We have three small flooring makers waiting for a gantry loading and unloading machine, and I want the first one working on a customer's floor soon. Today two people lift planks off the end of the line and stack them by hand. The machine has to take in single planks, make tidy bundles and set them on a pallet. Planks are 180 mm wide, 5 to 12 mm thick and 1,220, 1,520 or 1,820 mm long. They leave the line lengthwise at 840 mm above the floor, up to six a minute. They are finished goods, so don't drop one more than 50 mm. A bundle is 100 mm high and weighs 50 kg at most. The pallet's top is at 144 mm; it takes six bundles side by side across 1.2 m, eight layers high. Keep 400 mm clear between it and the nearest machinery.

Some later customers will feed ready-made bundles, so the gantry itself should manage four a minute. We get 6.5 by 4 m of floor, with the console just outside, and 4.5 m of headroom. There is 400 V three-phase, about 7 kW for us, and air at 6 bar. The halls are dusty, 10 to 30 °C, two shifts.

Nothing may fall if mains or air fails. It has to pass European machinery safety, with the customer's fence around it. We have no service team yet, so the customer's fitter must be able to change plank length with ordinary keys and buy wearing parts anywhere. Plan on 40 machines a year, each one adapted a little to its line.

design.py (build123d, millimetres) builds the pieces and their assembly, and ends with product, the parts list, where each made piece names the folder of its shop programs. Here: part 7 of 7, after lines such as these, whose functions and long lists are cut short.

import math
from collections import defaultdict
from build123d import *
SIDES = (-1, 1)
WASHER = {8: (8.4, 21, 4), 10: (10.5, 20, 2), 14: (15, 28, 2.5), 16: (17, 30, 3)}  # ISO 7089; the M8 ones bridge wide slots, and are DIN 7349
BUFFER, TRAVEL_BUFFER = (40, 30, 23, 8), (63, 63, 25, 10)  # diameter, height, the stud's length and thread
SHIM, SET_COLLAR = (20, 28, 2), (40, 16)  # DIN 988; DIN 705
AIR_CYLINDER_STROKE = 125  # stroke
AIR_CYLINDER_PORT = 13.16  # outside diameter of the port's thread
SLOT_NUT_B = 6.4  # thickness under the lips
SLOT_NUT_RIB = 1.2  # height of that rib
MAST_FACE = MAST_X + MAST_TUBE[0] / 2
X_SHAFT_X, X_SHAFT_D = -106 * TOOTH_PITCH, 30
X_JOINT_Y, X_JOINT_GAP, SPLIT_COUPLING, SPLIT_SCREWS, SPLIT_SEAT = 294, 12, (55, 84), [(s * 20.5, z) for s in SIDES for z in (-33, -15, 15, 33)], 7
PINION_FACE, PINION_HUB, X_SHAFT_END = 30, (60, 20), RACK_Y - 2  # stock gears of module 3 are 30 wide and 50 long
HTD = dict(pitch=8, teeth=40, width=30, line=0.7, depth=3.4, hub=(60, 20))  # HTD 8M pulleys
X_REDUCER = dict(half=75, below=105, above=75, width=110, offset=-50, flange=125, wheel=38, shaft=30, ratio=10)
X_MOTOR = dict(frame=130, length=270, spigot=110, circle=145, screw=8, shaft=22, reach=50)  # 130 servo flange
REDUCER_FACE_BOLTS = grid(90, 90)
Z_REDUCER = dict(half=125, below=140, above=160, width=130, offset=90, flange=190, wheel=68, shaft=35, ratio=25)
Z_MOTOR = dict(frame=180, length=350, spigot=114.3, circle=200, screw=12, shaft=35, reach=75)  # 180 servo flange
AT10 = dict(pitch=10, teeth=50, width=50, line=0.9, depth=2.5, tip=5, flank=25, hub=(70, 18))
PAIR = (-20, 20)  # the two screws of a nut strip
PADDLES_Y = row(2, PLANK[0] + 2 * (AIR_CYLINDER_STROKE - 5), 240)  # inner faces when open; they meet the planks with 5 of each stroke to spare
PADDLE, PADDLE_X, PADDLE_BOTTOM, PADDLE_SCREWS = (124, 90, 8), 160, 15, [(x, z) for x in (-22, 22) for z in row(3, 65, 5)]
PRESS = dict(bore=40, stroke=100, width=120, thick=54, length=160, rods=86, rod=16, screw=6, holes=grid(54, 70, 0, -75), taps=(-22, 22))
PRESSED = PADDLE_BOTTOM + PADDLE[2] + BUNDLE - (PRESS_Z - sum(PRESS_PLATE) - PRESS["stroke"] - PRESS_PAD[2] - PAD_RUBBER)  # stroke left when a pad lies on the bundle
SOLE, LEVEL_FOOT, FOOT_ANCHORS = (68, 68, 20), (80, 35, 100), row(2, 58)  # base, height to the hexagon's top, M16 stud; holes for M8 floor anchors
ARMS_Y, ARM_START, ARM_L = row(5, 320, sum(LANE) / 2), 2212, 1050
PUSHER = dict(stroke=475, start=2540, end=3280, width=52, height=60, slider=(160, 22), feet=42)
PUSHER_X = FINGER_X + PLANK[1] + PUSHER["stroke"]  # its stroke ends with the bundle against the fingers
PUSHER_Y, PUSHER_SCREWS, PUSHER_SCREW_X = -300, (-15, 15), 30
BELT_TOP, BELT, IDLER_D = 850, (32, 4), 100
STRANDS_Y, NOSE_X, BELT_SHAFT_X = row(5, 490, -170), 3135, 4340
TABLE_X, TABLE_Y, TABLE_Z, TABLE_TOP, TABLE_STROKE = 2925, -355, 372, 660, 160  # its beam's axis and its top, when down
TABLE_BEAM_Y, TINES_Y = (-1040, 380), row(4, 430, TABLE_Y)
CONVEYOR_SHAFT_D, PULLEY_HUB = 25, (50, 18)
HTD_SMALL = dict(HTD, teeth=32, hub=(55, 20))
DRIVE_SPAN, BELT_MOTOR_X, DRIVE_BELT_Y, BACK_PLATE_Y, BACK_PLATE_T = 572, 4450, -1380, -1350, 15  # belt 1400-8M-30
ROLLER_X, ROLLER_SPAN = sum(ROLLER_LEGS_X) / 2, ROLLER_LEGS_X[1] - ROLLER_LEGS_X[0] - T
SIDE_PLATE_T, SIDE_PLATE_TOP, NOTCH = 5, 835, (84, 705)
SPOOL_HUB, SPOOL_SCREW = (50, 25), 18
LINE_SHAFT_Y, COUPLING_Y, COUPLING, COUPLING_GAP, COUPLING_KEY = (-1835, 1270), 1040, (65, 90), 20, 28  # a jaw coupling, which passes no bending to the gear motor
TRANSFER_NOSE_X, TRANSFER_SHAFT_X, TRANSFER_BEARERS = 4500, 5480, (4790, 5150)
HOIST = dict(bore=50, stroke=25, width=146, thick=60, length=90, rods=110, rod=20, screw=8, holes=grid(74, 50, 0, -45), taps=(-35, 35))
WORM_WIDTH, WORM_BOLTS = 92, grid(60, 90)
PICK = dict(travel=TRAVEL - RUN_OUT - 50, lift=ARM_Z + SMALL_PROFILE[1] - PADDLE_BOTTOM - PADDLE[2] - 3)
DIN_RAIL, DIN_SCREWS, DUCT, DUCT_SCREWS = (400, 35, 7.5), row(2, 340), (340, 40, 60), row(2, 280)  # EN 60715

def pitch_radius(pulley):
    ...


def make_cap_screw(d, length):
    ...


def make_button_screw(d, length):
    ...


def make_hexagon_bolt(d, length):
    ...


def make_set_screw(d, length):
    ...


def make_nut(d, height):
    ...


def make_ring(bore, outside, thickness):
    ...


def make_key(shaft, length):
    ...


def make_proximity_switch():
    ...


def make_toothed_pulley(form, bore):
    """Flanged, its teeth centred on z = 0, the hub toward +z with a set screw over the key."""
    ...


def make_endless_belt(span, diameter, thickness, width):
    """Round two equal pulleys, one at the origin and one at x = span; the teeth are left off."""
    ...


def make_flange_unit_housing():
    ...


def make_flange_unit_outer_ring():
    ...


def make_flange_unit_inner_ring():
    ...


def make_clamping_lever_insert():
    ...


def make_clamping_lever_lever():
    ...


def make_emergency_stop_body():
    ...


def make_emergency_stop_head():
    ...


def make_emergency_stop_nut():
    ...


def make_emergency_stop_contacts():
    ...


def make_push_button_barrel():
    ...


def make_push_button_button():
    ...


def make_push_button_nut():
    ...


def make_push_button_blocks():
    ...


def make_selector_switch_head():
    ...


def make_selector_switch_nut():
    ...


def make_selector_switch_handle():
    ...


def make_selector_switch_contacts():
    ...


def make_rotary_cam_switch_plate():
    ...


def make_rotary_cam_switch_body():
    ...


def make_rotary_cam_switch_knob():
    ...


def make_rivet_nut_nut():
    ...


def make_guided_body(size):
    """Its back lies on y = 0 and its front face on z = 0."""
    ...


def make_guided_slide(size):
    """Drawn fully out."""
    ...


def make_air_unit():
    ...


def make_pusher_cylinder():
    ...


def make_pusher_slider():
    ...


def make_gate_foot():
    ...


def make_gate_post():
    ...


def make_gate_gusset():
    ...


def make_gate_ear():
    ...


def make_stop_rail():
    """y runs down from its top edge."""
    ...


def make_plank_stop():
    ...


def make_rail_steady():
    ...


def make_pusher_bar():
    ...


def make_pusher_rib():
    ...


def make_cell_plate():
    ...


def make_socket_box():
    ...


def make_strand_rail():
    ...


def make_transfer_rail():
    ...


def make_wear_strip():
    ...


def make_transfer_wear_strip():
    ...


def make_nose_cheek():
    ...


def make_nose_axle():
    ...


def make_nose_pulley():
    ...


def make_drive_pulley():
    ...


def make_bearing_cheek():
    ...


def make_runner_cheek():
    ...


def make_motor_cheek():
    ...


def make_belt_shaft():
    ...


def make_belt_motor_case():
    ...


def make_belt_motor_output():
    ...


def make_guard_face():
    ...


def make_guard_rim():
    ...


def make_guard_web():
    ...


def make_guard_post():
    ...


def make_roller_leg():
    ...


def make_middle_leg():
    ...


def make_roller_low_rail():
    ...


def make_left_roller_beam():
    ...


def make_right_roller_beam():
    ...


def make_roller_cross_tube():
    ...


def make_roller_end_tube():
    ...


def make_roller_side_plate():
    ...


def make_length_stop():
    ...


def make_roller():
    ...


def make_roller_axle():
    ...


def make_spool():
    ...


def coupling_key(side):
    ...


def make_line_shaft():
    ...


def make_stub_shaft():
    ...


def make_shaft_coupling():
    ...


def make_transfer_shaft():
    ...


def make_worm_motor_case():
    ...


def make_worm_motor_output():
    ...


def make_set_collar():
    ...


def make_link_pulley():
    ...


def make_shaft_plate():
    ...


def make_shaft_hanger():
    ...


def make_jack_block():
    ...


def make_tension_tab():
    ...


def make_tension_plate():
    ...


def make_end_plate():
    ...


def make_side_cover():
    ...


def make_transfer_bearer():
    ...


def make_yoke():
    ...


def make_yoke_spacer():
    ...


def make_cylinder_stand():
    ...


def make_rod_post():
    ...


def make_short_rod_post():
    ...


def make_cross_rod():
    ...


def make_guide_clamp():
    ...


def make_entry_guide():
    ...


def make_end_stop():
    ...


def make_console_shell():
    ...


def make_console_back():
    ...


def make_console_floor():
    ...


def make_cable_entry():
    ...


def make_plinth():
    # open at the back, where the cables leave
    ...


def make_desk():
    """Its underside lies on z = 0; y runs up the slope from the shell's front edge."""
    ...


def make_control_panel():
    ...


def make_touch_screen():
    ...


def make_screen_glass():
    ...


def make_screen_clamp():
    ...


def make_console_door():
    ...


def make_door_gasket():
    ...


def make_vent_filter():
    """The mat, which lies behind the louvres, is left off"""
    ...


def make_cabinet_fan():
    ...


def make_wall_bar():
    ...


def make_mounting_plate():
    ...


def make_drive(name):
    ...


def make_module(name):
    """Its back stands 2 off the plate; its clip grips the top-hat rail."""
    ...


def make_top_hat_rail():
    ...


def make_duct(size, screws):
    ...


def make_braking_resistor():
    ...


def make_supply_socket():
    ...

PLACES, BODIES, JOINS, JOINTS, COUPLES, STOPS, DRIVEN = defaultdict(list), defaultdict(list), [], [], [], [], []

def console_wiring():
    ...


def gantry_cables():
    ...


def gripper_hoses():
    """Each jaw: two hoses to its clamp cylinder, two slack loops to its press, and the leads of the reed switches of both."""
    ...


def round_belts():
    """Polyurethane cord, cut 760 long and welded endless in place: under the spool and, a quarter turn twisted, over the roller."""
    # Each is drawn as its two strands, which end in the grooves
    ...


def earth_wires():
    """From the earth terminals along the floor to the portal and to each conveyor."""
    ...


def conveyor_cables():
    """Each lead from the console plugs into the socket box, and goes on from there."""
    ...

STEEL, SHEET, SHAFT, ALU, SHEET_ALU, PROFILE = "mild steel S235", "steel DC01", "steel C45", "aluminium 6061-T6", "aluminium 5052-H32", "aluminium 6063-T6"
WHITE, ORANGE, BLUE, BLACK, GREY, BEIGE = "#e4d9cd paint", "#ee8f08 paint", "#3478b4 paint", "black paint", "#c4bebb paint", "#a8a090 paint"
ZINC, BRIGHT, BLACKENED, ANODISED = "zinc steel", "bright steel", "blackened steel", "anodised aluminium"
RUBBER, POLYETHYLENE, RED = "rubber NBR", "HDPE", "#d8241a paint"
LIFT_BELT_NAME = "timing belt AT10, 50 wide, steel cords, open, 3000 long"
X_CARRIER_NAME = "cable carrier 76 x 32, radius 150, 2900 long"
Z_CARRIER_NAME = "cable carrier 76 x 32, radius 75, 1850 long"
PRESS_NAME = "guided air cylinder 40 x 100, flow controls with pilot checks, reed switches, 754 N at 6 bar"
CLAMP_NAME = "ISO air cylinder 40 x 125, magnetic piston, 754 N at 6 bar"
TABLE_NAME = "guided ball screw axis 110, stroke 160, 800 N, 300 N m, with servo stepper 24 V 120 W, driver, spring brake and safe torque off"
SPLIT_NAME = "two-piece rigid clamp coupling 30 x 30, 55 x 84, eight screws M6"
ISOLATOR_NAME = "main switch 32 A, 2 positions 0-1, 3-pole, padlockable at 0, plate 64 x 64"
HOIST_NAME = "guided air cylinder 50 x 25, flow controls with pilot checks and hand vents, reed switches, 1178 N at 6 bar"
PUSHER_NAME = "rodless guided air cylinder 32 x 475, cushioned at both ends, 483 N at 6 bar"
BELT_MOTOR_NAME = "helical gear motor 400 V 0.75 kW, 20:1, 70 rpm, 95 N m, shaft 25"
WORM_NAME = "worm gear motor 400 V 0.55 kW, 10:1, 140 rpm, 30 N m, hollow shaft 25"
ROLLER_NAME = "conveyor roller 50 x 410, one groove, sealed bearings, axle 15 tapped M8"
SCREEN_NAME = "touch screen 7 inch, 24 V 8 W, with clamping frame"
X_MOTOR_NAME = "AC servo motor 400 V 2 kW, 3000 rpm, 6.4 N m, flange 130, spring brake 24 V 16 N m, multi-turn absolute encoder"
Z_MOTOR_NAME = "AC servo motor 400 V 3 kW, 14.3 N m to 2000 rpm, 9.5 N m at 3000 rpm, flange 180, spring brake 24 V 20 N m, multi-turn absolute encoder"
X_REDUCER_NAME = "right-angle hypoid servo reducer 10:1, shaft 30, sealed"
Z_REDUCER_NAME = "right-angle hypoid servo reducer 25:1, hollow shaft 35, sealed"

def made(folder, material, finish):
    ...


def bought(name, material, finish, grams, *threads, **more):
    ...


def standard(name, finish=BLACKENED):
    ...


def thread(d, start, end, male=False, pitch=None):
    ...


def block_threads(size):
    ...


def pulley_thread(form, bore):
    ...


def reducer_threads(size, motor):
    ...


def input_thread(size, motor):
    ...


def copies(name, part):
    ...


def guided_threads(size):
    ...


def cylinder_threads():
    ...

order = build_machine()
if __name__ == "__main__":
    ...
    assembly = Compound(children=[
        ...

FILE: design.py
        *copies("Cell plate", make_cell_plate()),  # Cell plate
        *copies("Pusher cylinder", make_pusher_cylinder()),  # Pusher cylinder
        *copies("Pusher slider", make_pusher_slider()),  # Pusher slider
        *copies("Pusher bar", make_pusher_bar()),  # Pusher bar
        *copies("Pusher rib", make_pusher_rib()),  # Pusher rib
        *copies("Gate post", make_gate_post()),  # Gate post
        *copies("Gate foot", make_gate_foot()),  # Gate foot
        *copies("Gate gusset", make_gate_gusset()),  # Gate gusset
        *copies("Gate ear", make_gate_ear()),  # Gate ear
        *copies("Rail steady", make_rail_steady()),  # Rail steady
        *copies("Stop rail", make_stop_rail()),  # Stop rail
        *copies("Plank stop", make_plank_stop()),  # Plank stop
        *copies("Air unit", make_air_unit()),  # Air unit
        *copies("Socket box", make_socket_box()),  # Socket box
        *copies("Strand rail", make_strand_rail()),  # Strand rail
        *copies("Wear strip", make_wear_strip()),  # Wear strip
        *copies("Nose pulley", make_nose_pulley()),  # Nose pulley
        *copies("Nose axle", make_nose_axle()),  # Nose axle
        *copies("Nose cheek", make_nose_cheek()),  # Nose cheek
        *copies("Runner cheek", make_runner_cheek()),  # Runner cheek
        *copies("Flange unit housing", make_flange_unit_housing()),  # Flange unit housing
        *copies("Flange unit outer ring", make_flange_unit_outer_ring()),  # Flange unit outer ring
        *copies("Flange unit inner ring", make_flange_unit_inner_ring()),  # Flange unit inner ring
        *copies("Guard web", make_guard_web()),  # Guard web
        *copies("Guard post", make_guard_post()),  # Guard post
        *copies("Guard rim", make_guard_rim()),  # Guard rim
        *copies("Drive pulley", make_drive_pulley()),  # Drive pulley
        *copies("Conveyor belt", make_endless_belt(BELT_SHAFT_X - NOSE_X, IDLER_D, BELT[1], BELT[0])),  # Conveyor belt

        *copies("Belt shaft", make_belt_shaft()),  # Belt shaft
        *copies("Belt motor case", make_belt_motor_case()),  # Belt motor case
        *copies("Belt motor output", make_belt_motor_output()),  # Belt motor output
        *copies("Washer M8", make_ring(*WASHER[8])),  # Washer M8
        *copies("Conveyor timing pulley", make_toothed_pulley(HTD_SMALL, CONVEYOR_SHAFT_D)),  # Conveyor timing pulley
        *copies("Drive belt", make_endless_belt(DRIVE_SPAN, 2 * (pitch_radius(HTD_SMALL) - HTD["line"]), 2.5, HTD["width"])),  # Drive belt
        *copies("Guard face", make_guard_face()),  # Guard face
        *copies("Guard screw", make_button_screw(6, 10)),  # Guard screw
        *copies("Left roller beam", make_left_roller_beam()),  # Left roller beam
        *copies("Roller leg", make_roller_leg()),  # Roller leg
        *copies("Middle leg", make_middle_leg()),  # Middle leg
        *copies("Roller low rail", make_roller_low_rail()),  # Roller low rail
        *copies("Roller side plate", make_roller_side_plate()),  # Roller side plate
        *copies("Right roller beam", make_right_roller_beam()),  # Right roller beam
        *copies("Roller cross tube", make_roller_cross_tube()),  # Roller cross tube
        *copies("Roller end tube", make_roller_end_tube()),  # Roller end tube
        *copies("Cylinder stand", make_cylinder_stand()),  # Cylinder stand
        *copies("Tension tab", make_tension_tab()),  # Tension tab
        *copies("Shaft plate", make_shaft_plate()),  # Shaft plate
        *copies("Shaft hanger", make_shaft_hanger()),  # Shaft hanger
        *copies("Jack block", make_jack_block()),  # Jack block
        *copies("Tension plate", make_tension_plate()),  # Tension plate
        *copies("Spool", make_spool()),  # Spool
        *copies("Line shaft", make_line_shaft()),  # Line shaft
        *copies("Shaft coupling", make_shaft_coupling()),  # Shaft coupling
        *copies("Key 8x28", make_key(25, COUPLING_KEY)),  # Key 8x28
        *copies("Stub shaft", make_stub_shaft()),  # Stub shaft
        *copies("Worm motor case", make_worm_motor_case()),  # Worm motor case
        *copies("Worm motor output", make_worm_motor_output()),  # Worm motor output
        *copies("Link pulley", make_link_pulley()),  # Link pulley
        *copies("Transfer cylinder", make_guided_body(HOIST)),  # Transfer cylinder
        *copies("Transfer rods", make_guided_slide(HOIST)),  # Transfer rods
        *copies("Yoke", make_yoke()),  # Yoke
        *copies("Yoke spacer", make_yoke_spacer()),  # Yoke spacer
        *copies("Transfer bearer", make_transfer_bearer()),  # Transfer bearer
        *copies("Transfer rail", make_transfer_rail()),  # Transfer rail
        *copies("Transfer wear strip", make_transfer_wear_strip()),  # Transfer wear strip
        *copies("Bearing cheek", make_bearing_cheek()),  # Bearing cheek
        *copies("Motor cheek", make_motor_cheek()),  # Motor cheek
        *copies("Transfer belt", make_endless_belt(TRANSFER_SHAFT_X - TRANSFER_NOSE_X, IDLER_D, BELT[1], BELT[0])),  # Transfer belt
        *copies("Transfer shaft", make_transfer_shaft()),  # Transfer shaft
        *copies("Set collar", make_set_collar()),  # Set collar
        *copies("Photocell", make_proximity_switch()),  # Photocell
        *copies("Roller", make_roller()),  # Roller
        *copies("Roller axle", make_roller_axle()),  # Roller axle
        *copies("Length stop", make_length_stop()),  # Length stop
        *copies("Rivet nut", make_rivet_nut_nut()),  # Rivet nut
        *copies("End plate", make_end_plate()),  # End plate
        *copies("Side cover", make_side_cover()),  # Side cover
        *copies("Cross rod", make_cross_rod()),  # Cross rod
        *copies("Guide clamp", make_guide_clamp()),  # Guide clamp
        *copies("Lever stud", make_clamping_lever_insert()),  # Lever stud
        *copies("Clamping lever", make_clamping_lever_lever()),  # Clamping lever
        *copies("Entry guide", make_entry_guide()),  # Entry guide
        *copies("Rod post", make_rod_post()),  # Rod post
        *copies("End stop", make_end_stop()),  # End stop
        *copies("Short rod post", make_short_rod_post()),  # Short rod post
        *copies("Console shell", make_console_shell()),  # Console shell
        *copies("Weld nut", make_nut(5, 4)),  # Weld nut
        *copies("Wall bar", make_wall_bar()),  # Wall bar
        *copies("Console floor", make_console_floor()),  # Console floor
        *copies("Plinth", make_plinth()),  # Plinth
        *copies("Console back", make_console_back()),  # Console back
        *copies("Desk", make_desk()),  # Desk
        *copies("Mounting plate", make_mounting_plate()),  # Mounting plate
        *copies("Lift servo drive", make_drive("Lift servo drive")),  # Lift servo drive
        *copies("Travel servo drive", make_drive("Travel servo drive")),  # Travel servo drive
        *copies("Inverter", make_drive("Inverter")),  # Inverter
        *copies("Wiring duct", make_duct(DUCT, DUCT_SCREWS)),  # Wiring duct
        *copies("Top hat rail", make_top_hat_rail()),  # Top hat rail
        *copies("Breaker", make_module("Breaker")),  # Breaker
        *copies("Contactor", make_module("Contactor")),  # Contactor
        *copies("Inverter breaker", make_module("Inverter breaker")),  # Inverter breaker
        *copies("Safety relay", make_module("Safety relay")),  # Safety relay
        *copies("Power supply", make_module("Power supply")),  # Power supply
        *copies("Controller", make_module("Controller")),  # Controller
        *copies("Terminals", make_module("Terminals")),  # Terminals
        *copies("Braking resistor", make_braking_resistor()),  # Braking resistor
        *copies("Cable entry", make_cable_entry()),  # Cable entry
        *copies("Main switch body", make_rotary_cam_switch_body()),  # Main switch body
        *copies("Main switch plate", make_rotary_cam_switch_plate()),  # Main switch plate
        *copies("Main switch knob", make_rotary_cam_switch_knob()),  # Main switch knob
        *copies("Supply socket", make_supply_socket()),  # Supply socket
        *copies("Control panel", make_control_panel()),  # Control panel
        *copies("Touch screen", make_touch_screen()),  # Touch screen
        *copies("Screen glass", make_screen_glass()),  # Screen glass
        *copies("Screen clamp", make_screen_clamp()),  # Screen clamp
        *copies("Button barrel", make_push_button_barrel()),  # Button barrel
        *copies("Stop button", make_push_button_button()),  # Stop button
        *copies("Button nut", make_push_button_nut()),  # Button nut
        *copies("Button contacts", make_push_button_blocks()),  # Button contacts
        *copies("Selector head", make_selector_switch_head()),  # Selector head
        *copies("Selector handle", make_selector_switch_handle()),  # Selector handle
        *copies("Selector nut", make_selector_switch_nut()),  # Selector nut
        *copies("Selector contacts", make_selector_switch_contacts()),  # Selector contacts
        *copies("Start button", make_push_button_button()),  # Start button
        *copies("Emergency stop body", make_emergency_stop_body()),  # Emergency stop body
        *copies("Emergency stop head", make_emergency_stop_head()),  # Emergency stop head
        *copies("Emergency stop nut", make_emergency_stop_nut()),  # Emergency stop nut
        *copies("Emergency stop contacts", make_emergency_stop_contacts()),  # Emergency stop contacts
        *copies("Console door", make_console_door()),  # Console door
        *copies("Door gasket", make_door_gasket()),  # Door gasket
        *copies("Cabinet fan", make_cabinet_fan()),  # Cabinet fan
        *copies("Vent filter", make_vent_filter()),  # Vent filter
        *copies("Nut M4", make_nut(4, 3.2)),  # Nut M4
        *copies("Bolt M8x60", make_hexagon_bolt(8, 60)),  # Bolt M8x60
        *copies("Bolt M12x35", make_hexagon_bolt(12, 35)),  # Bolt M12x35
        *copies("Bolt M12x80", make_hexagon_bolt(12, 80)),  # Bolt M12x80
        *copies("Bolt M16x35", make_hexagon_bolt(16, 35)),  # Bolt M16x35
        *copies("Bolt M16x50", make_hexagon_bolt(16, 50)),  # Bolt M16x50
        *copies("Button screw M4x12", make_button_screw(4, 12)),  # Button screw M4x12
        *copies("Button screw M4x35", make_button_screw(4, 35)),  # Button screw M4x35
        *copies("Button screw M5x8", make_button_screw(5, 8)),  # Button screw M5x8
        *copies("Button screw M5x10", make_button_screw(5, 10)),  # Button screw M5x10
        *copies("Button screw M5x12", make_button_screw(5, 12)),  # Button screw M5x12
        *copies("Button screw M5x18", make_button_screw(5, 18)),  # Button screw M5x18
        *copies("Button screw M5x30", make_button_screw(5, 30)),  # Button screw M5x30
        *copies("Button screw M5x35", make_button_screw(5, 35)),  # Button screw M5x35
        *copies("Button screw M6x10", make_button_screw(6, 10)),  # Button screw M6x10
        *copies("Button screw M6x12", make_button_screw(6, 12)),  # Button screw M6x12
        *copies("Button screw M6x16", make_button_screw(6, 16)),  # Button screw M6x16
        *copies("Button screw M6x18", make_button_screw(6, 18)),  # Button screw M6x18
        *copies("Button screw M8x16", make_button_screw(8, 16)),  # Button screw M8x16
        *copies("Button screw M8x18", make_button_screw(8, 18)),  # Button screw M8x18
        *copies("Button screw M8x20", make_button_screw(8, 20)),  # Button screw M8x20
        *copies("Button screw M8x22", make_button_screw(8, 22)),  # Button screw M8x22
        *copies("Button screw M8x25", make_button_screw(8, 25)),  # Button screw M8x25
        *copies("Button screw M8x30", make_button_screw(8, 30)),  # Button screw M8x30
        *copies("Button screw M8x40", make_button_screw(8, 40)),  # Button screw M8x40
        *copies("Screw M4x60", make_cap_screw(4, 60)),  # Screw M4x60
        *copies("Screw M5x10", make_cap_screw(5, 10)),  # Screw M5x10
        *copies("Screw M5x12", make_cap_screw(5, 12)),  # Screw M5x12
        *copies("Screw M5x20", make_cap_screw(5, 20)),  # Screw M5x20
        *copies("Screw M6x12", make_cap_screw(6, 12)),  # Screw M6x12
        *copies("Screw M6x16", make_cap_screw(6, 16)),  # Screw M6x16
        *copies("Screw M6x20", make_cap_screw(6, 20)),  # Screw M6x20
        *copies("Screw M6x25", make_cap_screw(6, 25)),  # Screw M6x25
        *copies("Screw M6x65", make_cap_screw(6, 65)),  # Screw M6x65
        *copies("Screw M8x16", make_cap_screw(8, 16)),  # Screw M8x16
        *copies("Screw M8x20", make_cap_screw(8, 20)),  # Screw M8x20
        *copies("Screw M8x22", make_cap_screw(8, 22)),  # Screw M8x22
        *copies("Screw M8x25", make_cap_screw(8, 25)),  # Screw M8x25
        *copies("Screw M8x30", make_cap_screw(8, 30)),  # Screw M8x30
        *copies("Screw M8x35", make_cap_screw(8, 35)),  # Screw M8x35
        *copies("Screw M8x70", make_cap_screw(8, 70)),  # Screw M8x70
        *copies("Screw M8x100", make_cap_screw(8, 100)),  # Screw M8x100
        *copies("Screw M10x20", make_cap_screw(10, 20)),  # Screw M10x20
        *copies("Screw M10x25", make_cap_screw(10, 25)),  # Screw M10x25
        *copies("Screw M10x30", make_cap_screw(10, 30)),  # Screw M10x30
        *copies("Screw M10x35", make_cap_screw(10, 35)),  # Screw M10x35
        *copies("Screw M12x35", make_cap_screw(12, 35)),  # Screw M12x35
        *copies("Screw M14x30", make_cap_screw(14, 30)),  # Screw M14x30
        *copies("Screw M14x50", make_cap_screw(14, 50)),  # Screw M14x50
        *copies("Set screw M8x10", make_set_screw(8, 10)),  # Set screw M8x10
        *copies("Set screw M8x12", make_set_screw(8, 12)),  # Set screw M8x12
        *copies("Washer M10", make_ring(*WASHER[10])),  # Washer M10
        *copies("Washer M14", make_ring(*WASHER[14])),  # Washer M14
        *copies("Washer M16", make_ring(*WASHER[16])),  # Washer M16
    ])

    product = {
        "name": "Gantry loading and unloading machine",
        "yearly": 40,
        "pieces": {
            "Foot plate": made("foot_plate", STEEL, WHITE),
            "Post": made("post", STEEL, WHITE),
            "Post cap": made("post_cap", STEEL, WHITE),
            "Foot gusset": made("foot_gusset", STEEL, WHITE),
            "Cap gusset": made("cap_gusset", STEEL, WHITE),
            "Post sign": made("post_sign", SHEET_ALU, GREY),
            "Cross beam": made("cross_beam", STEEL, WHITE),
            "Cross beam lid": made("cross_beam_lid", STEEL, WHITE),
            "Beam pad": made("beam_pad", STEEL, WHITE),
            "Beam gusset": made("beam_gusset", STEEL, WHITE),
            "Runway seat": made("runway_seat", STEEL, WHITE),
            "Seat knee": made("seat_knee", STEEL, WHITE),
            "Nut M16": standard("ISO4032 M16"),
            "Cable post": made("cable_post", STEEL, WHITE),
            "Runway": made("runway", STEEL, WHITE),
            "Runway lid": made("runway_lid", STEEL, WHITE),
            "Runway shoe": made("runway_shoe", STEEL, WHITE),
            "Shoe gusset": made("shoe_gusset", STEEL, WHITE),
            "Rail strip": made("rail_strip", STEEL, WHITE),
            "Right rail strip": made("right_rail_strip", STEEL, WHITE),
            "Rack strip": made("rack_strip", STEEL, WHITE),
            "Runway sign": made("runway_sign", SHEET_ALU, GREY),
            "Travel rail": bought("profile rail 30, 3440 long", "bearing steel", "ground steel", 15380),
            "Travel block": bought("carriage for profile rail 30, long flanged, 47.3 kN", "bearing steel", "blackened steel", 1440, *block_threads(30)),
            "Rack": bought("hardened rack, module 3, 29 x 29, 286 teeth, cross-drilled", "steel C45", "blackened steel", 15500),
            "Tray arm": made("tray_arm", STEEL, WHITE),
            "Travel switch": bought("inductive proximity switch 24 V PNP, block 50 x 25 x 34, sensing on top, 8 mm", "PBT-GF30", "black plastic", 95),
            "Riser duct": bought("slotted wiring duct 100 x 40, 1500 long", "PVC", "light grey plastic", 750),
            "Trunking": bought("cable trunking 100 x 40 with lid and fixing lugs, 2000 long", "PVC", "light grey plastic", 1300),
            "Earth stud": bought("weld stud M6 x 12, ISO 13918 PT, steel 4.8, copper plated", "mild steel S235", "copper plated steel", 2.29, thread(6, (0, 0, 2), (0, 0, 12), True, 1)),
            "Earth lug": bought("crimp ring terminal M6, yellow, 4-6 mm2", "copper, tinned", "tin", 1.87),
            "Earth lug sleeve": bought("crimp ring terminal M6, yellow, 4-6 mm2", "pvc", "yellow plastic", 0.19),
            "Nut M6": standard("ISO4032 M6"),
            "Cable tray": made("cable_tray", SHEET, BLACK),
            "Carriage cross tube": made("carriage_cross_tube", STEEL, ORANGE),
            "Stringer": made("stringer", STEEL, ORANGE),
            "Carriage side": made("carriage_side", STEEL, ORANGE),
            "Tapped pad": made("tapped_pad", STEEL, ORANGE),
            "Deck": made("deck", STEEL, ORANGE),
            "Torque boss": made("torque_boss", STEEL, ORANGE),
            "Carriage lid": made("carriage_lid", STEEL, ORANGE),
            "Block pad": made("block_pad", STEEL, ORANGE),
            "Striker": made("striker", STEEL, ORANGE),
            "Striker pad": made("striker_pad", STEEL, ORANGE),
            "Pillow pad": made("pillow_pad", STEEL, ORANGE),
            "Mounting pad": made("mounting_pad", STEEL, ORANGE),
            "Foot bar": made("foot_bar", STEEL, ORANGE),
            "Tow arm": made("tow_arm", STEEL, ORANGE),
            "Cross shaft": made("cross_shaft", SHAFT, BRIGHT),
            "Pulley shaft": made("pulley_shaft", SHAFT, BRIGHT),
            "Key 8x40": bought("parallel key DIN6885 A 8 x 7 x 40, steel C45", SHAFT, BRIGHT, 17),
            "Travel pulley": bought("timing pulley HTD 8M, 40 teeth, 30 mm belt, bore 30, keyway", "steel C45", "blackened steel", 2200, pulley_thread(HTD, 30)),
            "Pillow block housing": bought("pillow block UCP206, shaft 30, 42.9 high, bolts 121 apart", "cast iron", "grey paint", 990),
            "Pillow block outer ring": bought("pillow block UCP206, shaft 30, 42.9 high, bolts 121 apart", "bearing steel 100Cr6 with rubber seals", "bright steel", 170),
            "Pillow block inner ring": bought("pillow block UCP206, shaft 30, 42.9 high, bolts 121 apart", "bearing steel 100Cr6", "bright steel", 140),
            "Pinion": bought("spur gear module 3, 32 teeth, 30 wide, 50 long with hub, steel C45, bore 30, keyway, set screw M8", SHAFT, BLACKENED, 1830, thread(8, (PINION_HUB[0] / 2, 0, PINION_FACE + PINION_HUB[1] / 2), (X_SHAFT_D / 2 + 3.3, 0, PINION_FACE + PINION_HUB[1] / 2))),
            "Pillow spacer": made("pillow_spacer", STEEL, ZINC),
            "Travel reducer case": bought(X_REDUCER_NAME, "aluminium", "aluminium", 5200, *reducer_threads(X_REDUCER, X_MOTOR), *[thread(8, (x, y, X_REDUCER["width"] / 2), (x, y, X_REDUCER["width"] / 2 - 16)) for x, y in REDUCER_FACE_BOLTS]),
            "Travel reducer input": bought(X_REDUCER_NAME, "steel", "bright steel", 800, input_thread(X_REDUCER, X_MOTOR)),
            "Travel reducer output": bought(X_REDUCER_NAME, "steel", "bright steel", 2500),
            "Travel drive plate": made("travel_drive_plate", STEEL, ZINC),
            "Travel motor case": bought(X_MOTOR_NAME, "aluminium", "black paint", 9800),
            "Travel motor rotor": bought(X_MOTOR_NAME, "steel", "bright steel", 2800),
            "Travel belt": bought("timing belt HTD 8M, 30 wide, endless, 1120 long", "rubber", "black rubber", 190, flexible=True),
            "Coupling body": bought(SPLIT_NAME, "steel", BLACKENED, 510, *[thread(6, (x, -0.5, z), (x, -14, z)) for x, z in SPLIT_SCREWS]),
            "Coupling cap": bought(SPLIT_NAME, "steel", BLACKENED, 460),
            "Guide plate": made("guide_plate", STEEL, ZINC),
            "Guide gusset": made("guide_gusset", STEEL, ZINC),
            "Stop base": made("stop_base", STEEL, ZINC),
            "Stop face": made("stop_face", STEEL, ZINC),
            "Stop gusset": made("stop_gusset", STEEL, ZINC),
            "Travel buffer": bought("cellular polyurethane crane buffer 63 x 63, 280 J over 44, stud M10 x 25", "rubber", "black rubber", 190, thread(TRAVEL_BUFFER[3], (0, 0, 0), (0, 0, -TRAVEL_BUFFER[2]), True)),
            "Buffer": bought("polyurethane bump stop 40 x 30, stud M8 x 23", "rubber", "black rubber", 70, thread(8, (0, 0, 0), (0, 0, -BUFFER[2]), True)),
            "Mast bar": made("mast_bar", STEEL, ORANGE),
            "Mast strut": made("mast_strut", STEEL, ORANGE),
            "Mast upright": made("mast_upright", STEEL, ORANGE),
            "Mast lid": made("mast_lid", STEEL, ORANGE),
            "Mast foot": made("mast_foot", STEEL, ORANGE),
            "Mast rail strip": made("mast_rail_strip", STEEL, ORANGE),
            "Anchor lug": made("anchor_lug", STEEL, ORANGE),
            "Lug cheek": made("lug_cheek", STEEL, ORANGE),
            "Cam strip": made("cam_strip", STEEL, ORANGE),
            "Limit dog": made("limit_dog", STEEL, ORANGE),
            "Carrier post": made("carrier_post", STEEL, ORANGE),
            "Lift rail": bought("profile rail 25, 2220 long", "bearing steel", "ground steel", 7100),
            "Lift block": bought("carriage for profile rail 25, flanged, 26.5 kN", "bearing steel", "blackened steel", 590, *block_threads(25)),
            "Nut M12": standard("ISO4032 M12"),
            "Belt anchor": made("belt_anchor", STEEL, ZINC),
            "Belt clamp": made("belt_clamp", ALU, ANODISED),
            "Stop post": made("stop_post", STEEL, ZINC),
            "Sensor plate": made("sensor_plate", STEEL, ZINC),
            "Proximity switch": bought("inductive proximity switch 24 V PNP, block 50 x 25 x 25, 5 mm", "PBT-GF30", "black plastic", 90),
            "Lift shaft": made("lift_shaft", SHAFT, BRIGHT),
            "Key 10x70": bought("parallel key DIN6885 A 10 x 8 x 70, steel C45", SHAFT, BRIGHT, 43),
            "Key 10x140": bought("parallel key DIN6885 A 10 x 8 x 140, steel C45", SHAFT, BRIGHT, 87),
            "Lift reducer case": bought(Z_REDUCER_NAME, "aluminium", "aluminium", 15000, *reducer_threads(Z_REDUCER, Z_MOTOR)),
            "Lift reducer input": bought(Z_REDUCER_NAME, "steel", "bright steel", 3000, input_thread(Z_REDUCER, Z_MOTOR)),
            "Lift reducer output": bought(Z_REDUCER_NAME, "steel", "bright steel", 5000),
            "Lift pulley": bought("timing pulley AT10, 50 teeth, 50 mm belt, bore 35, keyway", "aluminium", "black", 2900, pulley_thread(AT10, 35)),
            "Pedestal": made("pedestal", ALU, ANODISED),
            "Shaft bearing outer ring": standard("BEARING 6205", BRIGHT),
            "Shaft bearing inner ring": standard("BEARING 6205", BRIGHT),
            "Pedestal cap": made("pedestal_cap", STEEL, ZINC),
            "Torque bar": made("torque_bar", STEEL, ZINC),
            "Torque link": bought("pair of rod ends M12, male in female, centres 90", "steel", ZINC, 210),
            "Lift motor case": bought(Z_MOTOR_NAME, "aluminium", "black paint", 17000),
            "Lift motor rotor": bought(Z_MOTOR_NAME, "steel", "bright steel", 6000),
            "Idler axle": made("idler_axle", SHAFT, BRIGHT),
            "Lift idler": made("lift_idler", ALU, ANODISED),
            "Idler bearing outer ring": standard("BEARING 6204", BRIGHT),
            "Idler bearing inner ring": standard("BEARING 6204", BRIGHT),
            "Shim ring": bought("shim ring DIN988 20 x 28 x 2", "steel", BRIGHT, 5),
            "Idler cheek": made("idler_cheek", STEEL, ZINC),
            "Lift belt run": bought(LIFT_BELT_NAME, "TPU", "white plastic", 600, flexible=True),
            "Lift belt bight": bought(LIFT_BELT_NAME, "TPU", "white plastic", 300, flexible=True),
            "Travel carrier run": bought(X_CARRIER_NAME, "PA6-GF30", "black plastic", 2700),
            "Travel carrier bend": bought(X_CARRIER_NAME, "PA6-GF30", "black plastic", 600),
            "Carrier hanger": made("carrier_hanger", STEEL, ZINC),
            "Lift carrier run": bought(Z_CARRIER_NAME, "PA6-GF30", "black plastic", 1750),
            "Lift carrier bend": bought(Z_CARRIER_NAME, "PA6-GF30", "black plastic", 350),
            "Gripper beam": made("gripper_beam", PROFILE, ANODISED),
            "Nut bar": made("nut_bar", STEEL, BRIGHT),
            "Clamp rail": bought("profile rail 20, 2960 long, holes 120 apart", "bearing steel", "ground steel", 6600),
            "Cylinder foot": made("cylinder_foot", STEEL, BLACK),
            "Nut strip": bought("T-slot nut strip, slot 8, two M8 at 40, 64 long", "mild steel", ZINC, 36, *[thread(8, (x, 0, SLOT_NUT_RIB), (x, 0, -SLOT_NUT_B)) for x in PAIR]),
            "Clamp cylinder": bought(CLAMP_NAME, "aluminium", "anodised aluminium", 820, *cylinder_threads()),
            "Clamp rod": bought(CLAMP_NAME, "chromed steel C45", "chrome", 405, thread(12, (0, 0, 30), (0, 0, 54), True, 1.25)),
            "Flow control": bought("one-way flow control elbow G1/4, 8 tube, pilot check", "brass", "nickel", 45, thread(AIR_CYLINDER_PORT, (0, 0, 0), (0, 0, -8), True, 1.337)),
            "Rod nut": standard("ISO4035 M12x1.25", ZINC),
            "Clamp block": bought("carriage for profile rail 20, standard, 17.8 kN", "bearing steel", BLACKENED, 300, *block_threads(20)),
            "Clamp slide": made("clamp_slide", STEEL, ZINC),
            "Clamp arm": made("clamp_arm", STEEL, ZINC),
            "Paddle": made("paddle", STEEL, ZINC),
            "Paddle lip": made("paddle_lip", STEEL, ZINC),
            "Press cylinder": bought(PRESS_NAME, "aluminium", ANODISED, 2100),
            "Press rods": bought(PRESS_NAME, "steel", "chrome", 1300, *guided_threads(PRESS)),
            "Press plate": made("press_plate", ALU, ANODISED),
            "Press pad": made("press_pad", RUBBER, "#b99c7e rubber"),
            "Beam cap": bought("end cap for profile 80 x 160", "PA6-GF30", "black plastic", 80),
            "Valve terminal": bought("valve terminal 24 V 8 W, four 5/2 solenoid valves, eight sensor inputs, multi-pole plug", "aluminium", "light grey paint", 2200),
            "Slot nut": bought("T-slot nut for profile, slot 8, M8, drop-in with ball, steel", "mild steel", "zinc steel", 12.6, thread(8, (0, 0, 1.2), (0, 0, -6.4), False, 1.25)),
            "Short leg": made("short_leg", STEEL, WHITE),
            "Side rail": made("side_rail", STEEL, WHITE),
            "Frame upright": made("frame_upright", STEEL, WHITE),
            "Gate stub": made("gate_stub", STEEL, WHITE),
            "Top rail": made("top_rail", STEEL, WHITE),
            "Long leg": made("long_leg", STEEL, WHITE),
            "Frame lid": made("frame_lid", STEEL, WHITE),
            "Leg sole": made("leg_sole", STEEL, WHITE),
            "Gate seat": made("gate_seat", STEEL, WHITE),
            "Saddle": made("saddle", STEEL, WHITE),
            "Frame cross tube": made("frame_cross_tube", STEEL, WHITE),
            "Drive back plate": made("drive_back_plate", STEEL, WHITE),
            "Table stand": made("table_stand", STEEL, WHITE),
            "Lock nut": standard("ISO4035 M16"),
            "Levelling foot": bought("levelling foot M16 x 100, pressed steel base 80 with two anchor holes", "zinc steel", ZINC, 420, thread(16, (0, 0, LEVEL_FOOT[1]), (0, 0, sum(LEVEL_FOOT[1:])), True)),
            "Table axis": bought(TABLE_NAME, "aluminium", "dark grey paint", 6200),
            "Table slider": bought(TABLE_NAME, "aluminium", ANODISED, 1700),
            "Table beam": made("table_beam", PROFILE, ANODISED),
            "Table tine": made("table_tine", STEEL, ZINC),
            "Cross profile": made("cross_profile", PROFILE, ANODISED),
            "Guide bar": made("guide_bar", PROFILE, ANODISED),
            "Profile cap": bought("end cap for profile 40 x 80", "PA6-GF30", "black plastic", 18),
            "End guide": made("end_guide", STEEL, ZINC),
            "Stacking arm": made("stacking_arm", PROFILE, ANODISED),
            "Arm angle": made("arm_angle", ALU, ANODISED),
            "Strand bracket": made("strand_bracket", STEEL, ZINC),
            "Stop finger": made("stop_finger", STEEL, "#8a7059 paint"),
            "Cell plate": made("cell_plate", STEEL, ZINC),
            "Pusher cylinder": bought(PUSHER_NAME, "aluminium", ANODISED, 3800),
            "Pusher slider": bought(PUSHER_NAME, "aluminium", "dark grey paint", 900, *[thread(8, (PUSHER_X + PUSHER_SCREW_X, y, sum((PUSHER["height"], PUSHER["slider"][1]))), (PUSHER_X + PUSHER_SCREW_X, y, PUSHER["height"] + 4)) for y in PUSHER_SCREWS]),
            "Pusher bar": made("pusher_bar", SHEET_ALU, ANODISED),
            "Pusher rib": made("pusher_rib", SHEET_ALU, ANODISED),
            "Gate post": made("gate_post", STEEL, WHITE),
            "Gate foot": made("gate_foot", STEEL, WHITE),
            "Gate gusset": made("gate_gusset", STEEL, WHITE),
            "Gate ear": made("gate_ear", STEEL, WHITE),
            "Rail steady": made("rail_steady", STEEL, WHITE),
            "Stop rail": made("stop_rail", ALU, WHITE),
            "Plank stop": made("plank_stop", ALU, ANODISED),
            "Air unit": bought("air service unit G1/2: lockable valve, filter, regulator 5 bar, pressure switch, two-channel dump and soft-start valve 24 V", "aluminium", "light grey paint", 2300),
            "Socket box": bought("junction box IP65 with six keyed sockets, 400 V 16 A, and six glands", "aluminium", "light grey paint", 1500),
            "Strand rail": made("strand_rail", PROFILE, ANODISED),
            "Wear strip": made("wear_strip", POLYETHYLENE, "#d8c8b4 plastic"),
            "Nose pulley": made("nose_pulley", ALU, ANODISED),
            "Nose axle": made("nose_axle", SHAFT, BRIGHT),
            "Nose cheek": made("nose_cheek", STEEL, ZINC),
            "Runner cheek": made("runner_cheek", STEEL, BLACK),
            "Flange unit housing": bought("oval flanged bearing unit UCFL205, shaft 25, bolts 99 apart", "cast iron", "black paint", 430),
            "Flange unit outer ring": bought("oval flanged bearing unit UCFL205, shaft 25, bolts 99 apart", "bearing steel 100Cr6 with rubber seals", "bright steel", 105),
            "Flange unit inner ring": bought("oval flanged bearing unit UCFL205, shaft 25, bolts 99 apart", "bearing steel 100Cr6", "bright steel", 86),
            "Guard web": made("guard_web", SHEET, BLUE),
            "Guard post": made("guard_post", STEEL, BLUE),
            "Guard rim": made("guard_rim", SHEET, BLUE),
            "Drive pulley": made("drive_pulley", ALU, ANODISED),
            "Conveyor belt": bought("polyurethane conveyor belt 32 x 4, green, 2630 long, welded endless in place", "TPU", "#3c6647 rubber", 420, flexible=True),
            "Belt shaft": made("belt_shaft", SHAFT, BRIGHT),
            "Belt motor case": bought(BELT_MOTOR_NAME, "cast iron", "dark grey paint", 16000, *[thread(8, (x, y, 0), (x, y, -16)) for x, y in REDUCER_FACE_BOLTS]),
            "Belt motor output": bought(BELT_MOTOR_NAME, "steel", BRIGHT, 1500),
            "Washer M8": bought("thick washer DIN7349 8.4 x 21 x 4", "steel", ZINC, 9),
            "Conveyor timing pulley": bought("timing pulley HTD 8M, 32 teeth, 30 mm belt, bore 25, keyway", "steel C45", BLACKENED, 1450, pulley_thread(HTD_SMALL, 25)),
            "Drive belt": bought("timing belt HTD 8M, 30 wide, endless, 1400 long", "rubber", "black rubber", 240, flexible=True),
            "Guard face": made("guard_face", SHEET, BLUE),
            "Guard screw": standard("ISO7380 M6x10", BLUE),
            "Left roller beam": made("left_roller_beam", STEEL, WHITE),
            "Roller leg": made("roller_leg", STEEL, WHITE),
            "Middle leg": made("middle_leg", STEEL, WHITE),
            "Roller low rail": made("roller_low_rail", STEEL, WHITE),
            "Roller side plate": made("roller_side_plate", STEEL, WHITE),
            "Right roller beam": made("right_roller_beam", STEEL, WHITE),
            "Roller cross tube": made("roller_cross_tube", STEEL, WHITE),
            "Roller end tube": made("roller_end_tube", STEEL, WHITE),
            "Cylinder stand": made("cylinder_stand", STEEL, WHITE),
            "Tension tab": made("tension_tab", STEEL, WHITE),
            "Shaft plate": made("shaft_plate", STEEL, WHITE),
            "Shaft hanger": made("shaft_hanger", STEEL, WHITE),
            "Jack block": made("jack_block", STEEL, WHITE),
            "Tension plate": made("tension_plate", STEEL, WHITE),
            "Spool": bought("line-shaft spool for 5 mm round belt, aluminium, bore 25, set screw M8", "aluminium", "black", 110, thread(8, (SPOOL_HUB[0] / 2, 0, SPOOL_SCREW), (CONVEYOR_SHAFT_D / 2, 0, SPOOL_SCREW))),
            "Line shaft": made("line_shaft", SHAFT, BRIGHT),
            "Shaft coupling": bought("jaw coupling size 28 with spider, 95 N m, bores 25 with keyways", "aluminium", "aluminium", 720, *[thread(8, (COUPLING[0] / 2, 0, z), (CONVEYOR_SHAFT_D / 2 + 3.3, 0, z)) for z in (coupling_key(s)[0] - COUPLING_Y for s in SIDES)]),
            "Key 8x28": bought("parallel key DIN6885 A 8 x 7 x 28, steel C45", SHAFT, BRIGHT, 12),
            "Stub shaft": made("stub_shaft", SHAFT, BLACKENED),
            "Worm motor case": bought(WORM_NAME, "aluminium", "dark grey paint", 10000),
            "Worm motor output": bought(WORM_NAME, "steel", BRIGHT, 1300, thread(8, (-25, 0, WORM_WIDTH + 11), (-CONVEYOR_SHAFT_D / 2, 0, WORM_WIDTH + 11))),
            "Link pulley": bought("V-belt pulley SPZ 106, bore 25, set screw", "cast iron", "black paint", 900, thread(8, (25, 0, -9), (CONVEYOR_SHAFT_D / 2, 0, -9))),
            "Transfer cylinder": bought(HOIST_NAME, "aluminium", "dark grey paint", 2000),
            "Transfer rods": bought(HOIST_NAME, "steel", "chrome", 1400, *guided_threads(HOIST)),
            "Yoke": made("yoke", STEEL, ZINC),
            "Yoke spacer": made("yoke_spacer", ALU, ANODISED),
            "Transfer bearer": made("transfer_bearer", PROFILE, ANODISED),
            "Transfer rail": made("transfer_rail", PROFILE, ANODISED),
            "Transfer wear strip": made("transfer_wear_strip", POLYETHYLENE, "#d8c8b4 plastic"),
            "Bearing cheek": made("bearing_cheek", STEEL, BLACK),
            "Motor cheek": made("motor_cheek", STEEL, BLACK),
            "Transfer belt": bought("polyurethane conveyor belt 32 x 4, green, 2200 long, welded endless in place", "TPU", "#3c8060 rubber", 350, flexible=True),
            "Transfer shaft": made("transfer_shaft", SHAFT, BRIGHT),
            "Set collar": bought("set collar DIN705 A 25", "steel", BLACKENED, 90, thread(8, (SET_COLLAR[0] / 2, 0, SET_COLLAR[1] / 2), (CONVEYOR_SHAFT_D / 2, 0, SET_COLLAR[1] / 2))),
            "Photocell": bought("diffuse photocell 24 V PNP, block 50 x 25 x 25", "PBT-GF30", "black plastic", 70),
            "Roller": bought(ROLLER_NAME, "zinc steel", "chrome", 900),
            "Roller axle": bought(ROLLER_NAME, "steel", BRIGHT, 550, *[thread(8, (0, 0, s * (ROLLER_SPAN / 2 - SIDE_PLATE_T)), (0, 0, s * (ROLLER_SPAN / 2 - SIDE_PLATE_T - 16))) for s in SIDES]),
            "Length stop": made("length_stop", STEEL, ZINC),
            "Rivet nut": bought("blind rivet nut M6, flat head, sheet 0.5-3, steel", "zinc steel", "zinc steel", 4.28, thread(6, (0, 0, -7.5), (0, 0, -14), False, 1)),
            "End plate": made("end_plate", SHEET, WHITE),
            "Side cover": made("side_cover", SHEET, WHITE),
            "Cross rod": made("cross_rod", SHAFT, BRIGHT),
            "Guide clamp": made("guide_clamp", ALU, RED),
            "Lever stud": bought("adjustable clamping lever M8 x 25, lever 78 mm, zinc", "mild steel", "blackened steel", 35.2, thread(8, (0, 0, 0), (0, 0, -25), True, 1.25)),
            "Clamping lever": bought("adjustable clamping lever M8 x 25, lever 78 mm, zinc", "zinc die casting", "black powder coat", 101),
            "Entry guide": made("entry_guide", PROFILE, ANODISED),
            "Rod post": made("rod_post", STEEL, ZINC),
            "End stop": made("end_stop", STEEL, WHITE),
            "Short rod post": made("short_rod_post", STEEL, ZINC),
            "Console shell": made("console_shell", SHEET, BEIGE),
            "Weld nut": bought("hexagon weld nut DIN929 M5", "mild steel", BEIGE, 2, thread(5, (0, 0, 0), (0, 0, 4))),
            "Wall bar": made("wall_bar", STEEL, BEIGE),
            "Console floor": made("console_floor", SHEET, BEIGE),
            "Plinth": made("plinth", SHEET, BEIGE),
            "Console back": made("console_back", SHEET, BEIGE),
            "Desk": made("desk", SHEET, WHITE),
            "Mounting plate": made("mounting_plate", STEEL, ZINC),
            "Lift servo drive": bought("servo drive 400 V 3 kW, 9 A, 27 A peak, safe torque off, brake output", "ABS V0", "dark grey plastic", 3400),
            "Travel servo drive": bought("servo drive 400 V 2 kW, 6 A, 18 A peak, safe torque off, brake output, braking resistor inside", "ABS V0", "dark grey plastic", 2700),
            "Inverter": bought("frequency inverter 400 V 0.75 kW, 2.5 A, safe torque off", "ABS V0", "dark grey plastic", 1000),
            "Wiring duct": bought("slotted wiring duct 40 x 60, 340 long", "PVC", "grey plastic", 145),
            "Top hat rail": bought("top-hat rail EN 60715 35 x 7.5, 400 long", "zinc steel", ZINC, 130),
            "Breaker": bought("circuit breaker 3-pole 400 V C25, DIN rail clip", "PA6 V0", "white plastic", 350),
            "Contactor": bought("contactor 3-pole 400 V 25 A, coil 24 V, DIN rail clip", "PA6 V0", "grey plastic", 480),
            "Inverter breaker": bought("circuit breaker 3-pole 400 V C10, DIN rail clip", "PA6 V0", "white plastic", 350),
            "Safety relay": bought("two-channel safety relay 24 V, instant and delayed contacts, contactor monitoring, DIN rail clip", "PA6 V0", "yellow plastic", 200),
            "Power supply": bought("power supply 400 V to 24 V 10 A 240 W, fused, short-circuit proof, DIN rail clip", "aluminium", "aluminium", 900),
            "Controller": bought("programmable controller 24 V, 24 inputs, 16 outputs, two-axis motion, DIN rail clip", "ABS V0", "dark grey plastic", 550),
            "Terminals": bought("row of ten terminals 4 mm2, four of them earth terminals, DIN rail clip", "PA6 V0", "grey plastic", 160),
            "Braking resistor": bought("braking resistor 60 ohm 500 W, aluminium clad, IP65, thermal switch", "aluminium", "aluminium", 1050),
            "Cable entry": bought("split cable entry frame with eighteen grommets and strain relief", "PA6 V0", "black plastic", 150),
            "Main switch body": bought(ISOLATOR_NAME, "pa6", "black plastic", 144, thread(4, (-24, -24, -2), (-24, -24, -14), False, 0.7), thread(4, (-24, 24, -2), (-24, 24, -14), False, 0.7), thread(4, (24, -24, -2), (24, -24, -14), False, 0.7), thread(4, (24, 24, -2), (24, 24, -14), False, 0.7)),
            "Main switch plate": bought(ISOLATOR_NAME, "abs", "black plastic", 20),
            "Main switch knob": bought(ISOLATOR_NAME, "pa6", "black plastic", 16),
            "Supply socket": bought("heavy-duty mains inlet socket 400 V 35 A, 3 poles, neutral and earth, keyed", "aluminium", "#3a332c paint", 300),
            "Control panel": made("control_panel", SHEET_ALU, GREY),
            "Touch screen": bought(SCREEN_NAME, "ABS", "#55524e plastic", 600),
            "Screen glass": bought(SCREEN_NAME, "glass", "#7d8184 plastic", 50),
            "Screen clamp": bought(SCREEN_NAME, "zinc steel", ZINC, 60),
            "Button barrel": bought("industrial push button 22 mm, momentary, flush, 1 NO", "pa66", "black plastic", 12, thread(22, (0, 0, -1), (0, 0, -14), True, 1.5)),
            "Stop button": bought("industrial push button 22 mm, momentary, flush, 1 NO", "pc", "red plastic", 2.5),
            "Button nut": bought("industrial push button 22 mm, momentary, flush, 1 NO", "pa66", "grey plastic", 3, thread(22, (0, 0, -2), (0, 0, -7), False, 1.5)),
            "Button contacts": bought("industrial push button 22 mm, momentary, flush, 1 NO", "pa66", "grey plastic", 19),
            "Selector head": bought("panel selector switch 22 mm, 2 positions, maintained, 1 NO", "pa6", "black plastic", 12, thread(22, (0, 0, -2), (0, 0, -16), True, 1.5)),
            "Selector handle": bought("panel selector switch 22 mm, 2 positions, maintained, 1 NO", "pa6", "black plastic", 7),
            "Selector nut": bought("panel selector switch 22 mm, 2 positions, maintained, 1 NO", "pa6", "grey plastic", 2.5, thread(22, (0, 0, -2), (0, 0, -6.87), False, 1.5)),
            "Selector contacts": bought("panel selector switch 22 mm, 2 positions, maintained, 1 NO", "pa6", "grey plastic", 20),
            "Start button": bought("industrial push button 22 mm, momentary, flush, 1 NO", "pc", "#8d948c plastic", 2.5),
            "Emergency stop body": bought("emergency stop button 22 mm, 40 mm head, twist release, 2 NC", "pa6", "black plastic", 14, thread(22, (0, 0, -13), (0, 0, -0.5), True, 1.5)),
            "Emergency stop head": bought("emergency stop button 22 mm, 40 mm head, twist release, 2 NC", "pa6", "red plastic", 14),
            "Emergency stop nut": bought("emergency stop button 22 mm, 40 mm head, twist release, 2 NC", "pa6", "grey plastic", 4, thread(22, (0, 0, -8.122), (0, 0, -2.024), False, 1.5)),
            "Emergency stop contacts": bought("emergency stop button 22 mm, 40 mm head, twist release, 2 NC", "pa6", "grey plastic", 28),
            "Console door": made("console_door", SHEET, BEIGE),
            "Door gasket": bought("self-adhesive EPDM foam gasket 18 x 3, 2400 long", "foam", "black rubber", 25),
            "Cabinet fan": bought("fan 24 V 4 W, 120 x 25, lead with plug", "PBT-GF30", "black plastic", 160),
            "Vent filter": bought("cabinet vent filter IP54, 150 x 150, louvred grille and G3 mat", "ABS V0", "light grey plastic", 180),
            "Nut M4": standard("ISO4032 M4"),
            "Bolt M8x60": standard("ISO4017 M8x60"),
            "Bolt M12x35": standard("ISO4017 M12x35"),
            "Bolt M12x80": standard("ISO4017 M12x80"),
            "Bolt M16x35": standard("ISO4017 M16x35"),
            "Bolt M16x50": standard("ISO4017 M16x50"),
            "Button screw M4x12": standard("ISO7380 M4x12"),
            "Button screw M4x35": standard("ISO7380 M4x35"),
            "Button screw M5x8": standard("ISO7380 M5x8"),
            "Button screw M5x10": standard("ISO7380 M5x10"),
            "Button screw M5x12": standard("ISO7380 M5x12"),
            "Button screw M5x18": standard("ISO7380 M5x18"),
            "Button screw M5x30": standard("ISO7380 M5x30"),
            "Button screw M5x35": standard("ISO7380 M5x35"),
            "Button screw M6x10": standard("ISO7380 M6x10"),
            "Button screw M6x12": standard("ISO7380 M6x12"),
            "Button screw M6x16": standard("ISO7380 M6x16"),
            "Button screw M6x18": standard("ISO7380 M6x18"),
            "Button screw M8x16": standard("ISO7380 M8x16"),
            "Button screw M8x18": standard("ISO7380 M8x18"),
            "Button screw M8x20": standard("ISO7380 M8x20"),
            "Button screw M8x22": standard("ISO7380 M8x22"),

            "Button screw M8x25": standard("ISO7380 M8x25"),
            "Button screw M8x30": standard("ISO7380 M8x30"),
            "Button screw M8x40": standard("ISO7380 M8x40"),
            "Screw M4x60": standard("ISO4762 M4x60"),
            "Screw M5x10": standard("ISO4762 M5x10"),
            "Screw M5x12": standard("ISO4762 M5x12"),
            "Screw M5x20": standard("ISO4762 M5x20"),
            "Screw M6x12": standard("ISO4762 M6x12"),
            "Screw M6x16": standard("ISO4762 M6x16"),
            "Screw M6x20": standard("ISO4762 M6x20"),
            "Screw M6x25": standard("ISO4762 M6x25"),
            "Screw M6x65": standard("ISO4762 M6x65"),
            "Screw M8x16": standard("ISO4762 M8x16"),
            "Screw M8x20": standard("ISO4762 M8x20"),
            "Screw M8x22": standard("ISO4762 M8x22"),
            "Screw M8x25": standard("ISO4762 M8x25"),
            "Screw M8x30": standard("ISO4762 M8x30"),
            "Screw M8x35": standard("ISO4762 M8x35"),
            "Screw M8x70": standard("ISO4762 M8x70"),
            "Screw M8x100": standard("ISO4762 M8x100"),
            "Screw M10x20": standard("ISO4762 M10x20"),
            "Screw M10x25": standard("ISO4762 M10x25"),
            "Screw M10x30": standard("ISO4762 M10x30"),
            "Screw M10x35": standard("ISO4762 M10x35"),
            "Screw M12x35": standard("ISO4762 M12x35"),
            "Screw M14x30": standard("ISO4762 M14x30"),
            "Screw M14x50": standard("ISO4762 M14x50"),
            "Set screw M8x10": standard("ISO4026 M8x10"),
            "Set screw M8x12": standard("ISO4026 M8x12"),
            "Washer M10": standard("ISO7089 M10", ZINC),
            "Washer M14": standard("ISO7089 M14", ZINC),
            "Washer M16": standard("ISO7089 M16", ZINC),
        },
        "bodies": {"frame": [], **{name: names for name, names in BODIES.items() if name != "frame"}},
        "joins": JOINS,
        "joints": sorted(JOINTS, key=lambda j: j["type"] != "slide" or j["moves"].endswith("press")),
        "stops": STOPS,
        "couples": COUPLES,
        # Travel moves 560 kg: 1300 N at 2 m/s2 for 1.5 s of a cycle. Lift carries 2400 N with its payload: 4020 N at 2 m/s2, rotor included.
        # The lift's rating holds at full speed; standing or slow, its motor gives 4040 N.
        "drives": [
            {"joint": "travel", "by": ["Travel motor case-1", "Travel motor rotor-1"], "rated": 1150, "peak": 3400, "speed": 1500, "brake": True},
            {"joint": "lift", "by": ["Lift motor case-1", "Lift motor rotor-1"], "rated": 2680, "peak": 7500, "speed": 1000, "brake": True},
            *DRIVEN],
        "tools": [{"on": "Paddle lip-1", "at": [MAST_FACE + PADDLE_X, sum(PADDLES_Y) / 2, PADDLE_BOTTOM + PADDLE[2]], "payload_kg": 50}],
        # Rail 400 V three-phase, 25 A: supply socket, main switch, breaker, contactor. From the contactor, each on a cable of its own:
        #   lift servo drive (27 A peak): lift motor and its brake on 4 x 2.5 + 2 x 0.75, its encoder on 4 pairs, the braking resistor and its thermal switch on 3 x 1.5 + 2 x 0.5
        #   travel servo drive (18 A peak): travel motor and its brake on 4 x 1.5 + 2 x 0.75, its encoder on 4 pairs
        #   10 A breaker, inverters 1, 2 and 3 (2.5 A): belt motor, line shaft motor and transfer motor, each on 4 x 1.5 through the socket box
        # Earth, 6 mm2: from the socket to the earth terminals, and on to a stud each on console, door, mounting plate, portal and both conveyors.
        # Rail 24 V, 10 A: power supply, fed from the breaker. It feeds safety relay, controller, touch screen, fan, both brakes, the table (5 A) and the terminals.
        #   emergency stop and light curtain: two channels to the safety relay. At once it drops the dump valve, which vents all cylinders; only the pilot checks of gripper and transfer hold.
        #   After a braked stop it takes the torque off both servo drives, the three inverters and the table, and drops the contactor; the brakes fall in
        #   controller inputs: start, stop, two selectors; through the terminals the two travel switches and the lift switch
        #   multi-core cables from the controller: the gripper's valve terminal (clamps, presses, their reed switches), the table's driver,
        #   the conveyor's valve terminal (pusher, transfer, their reed switches, pressure switch)
        # Air, 5 bar: the shop's hose plugs into the air unit; behind its dump valve, 12 tube to the gripper's valves and 10 to the conveyor's, then two of 8 to each cylinder.
        "cables": console_wiring() + gantry_cables() + gripper_hoses() + conveyor_cables() + earth_wires() + round_belts(),
        "order": order,
        "spec": {"grams": 2300000, "volts": 400, "watts": 7000},
        "carries": [{"on": ["Paddle lip-1", "Paddle lip-2"], "newtons": 500}, {"on": [f"Table tine-{k + 1}" for k in range(len(TINES_Y))], "newtons": 500}, {"on": [f"Stacking arm-{k + 1}" for k in range(len(ARMS_Y))], "newtons": 500}],
        "show": [
            {"move": {"travel": PICK["travel"], "lift": 1000, "near press": PRESS["stroke"], "far press": PRESS["stroke"], "table": TABLE_STROKE, "transfer": -HOIST["stroke"], "line shaft": 1300}, "seconds": 1.6},
            {"move": {"lift": PICK["lift"], "transfer": 0, "transfer shaft": -300, "belts": 200, "table": 120}, "seconds": 0.5},
            {"move": {"near clamp": AIR_CYLINDER_STROKE, "far clamp": AIR_CYLINDER_STROKE, "transfer shaft": -600, "belts": 380, "table": 80}, "seconds": 0.45},
            {"move": {"near press": PRESSED, "far press": PRESSED, "transfer shaft": -740, "belts": 460, "table": 60}, "seconds": 0.2},
            {"move": {"lift": 1000, "table": 0}, "seconds": 0.6},
            {"move": {"travel": 300, "pusher": PUSHER["stroke"]}, "seconds": 1.2},
            {"move": {"lift": 130, "pusher": 0}, "seconds": 0.95},
            {"move": {"near clamp": 0, "far clamp": 0, "near press": PRESS["stroke"], "far press": PRESS["stroke"]}, "seconds": 0.45},
            {"move": {"travel": 0, "lift": 0, "near press": 0, "far press": 0}, "seconds": 0.5}],
    }
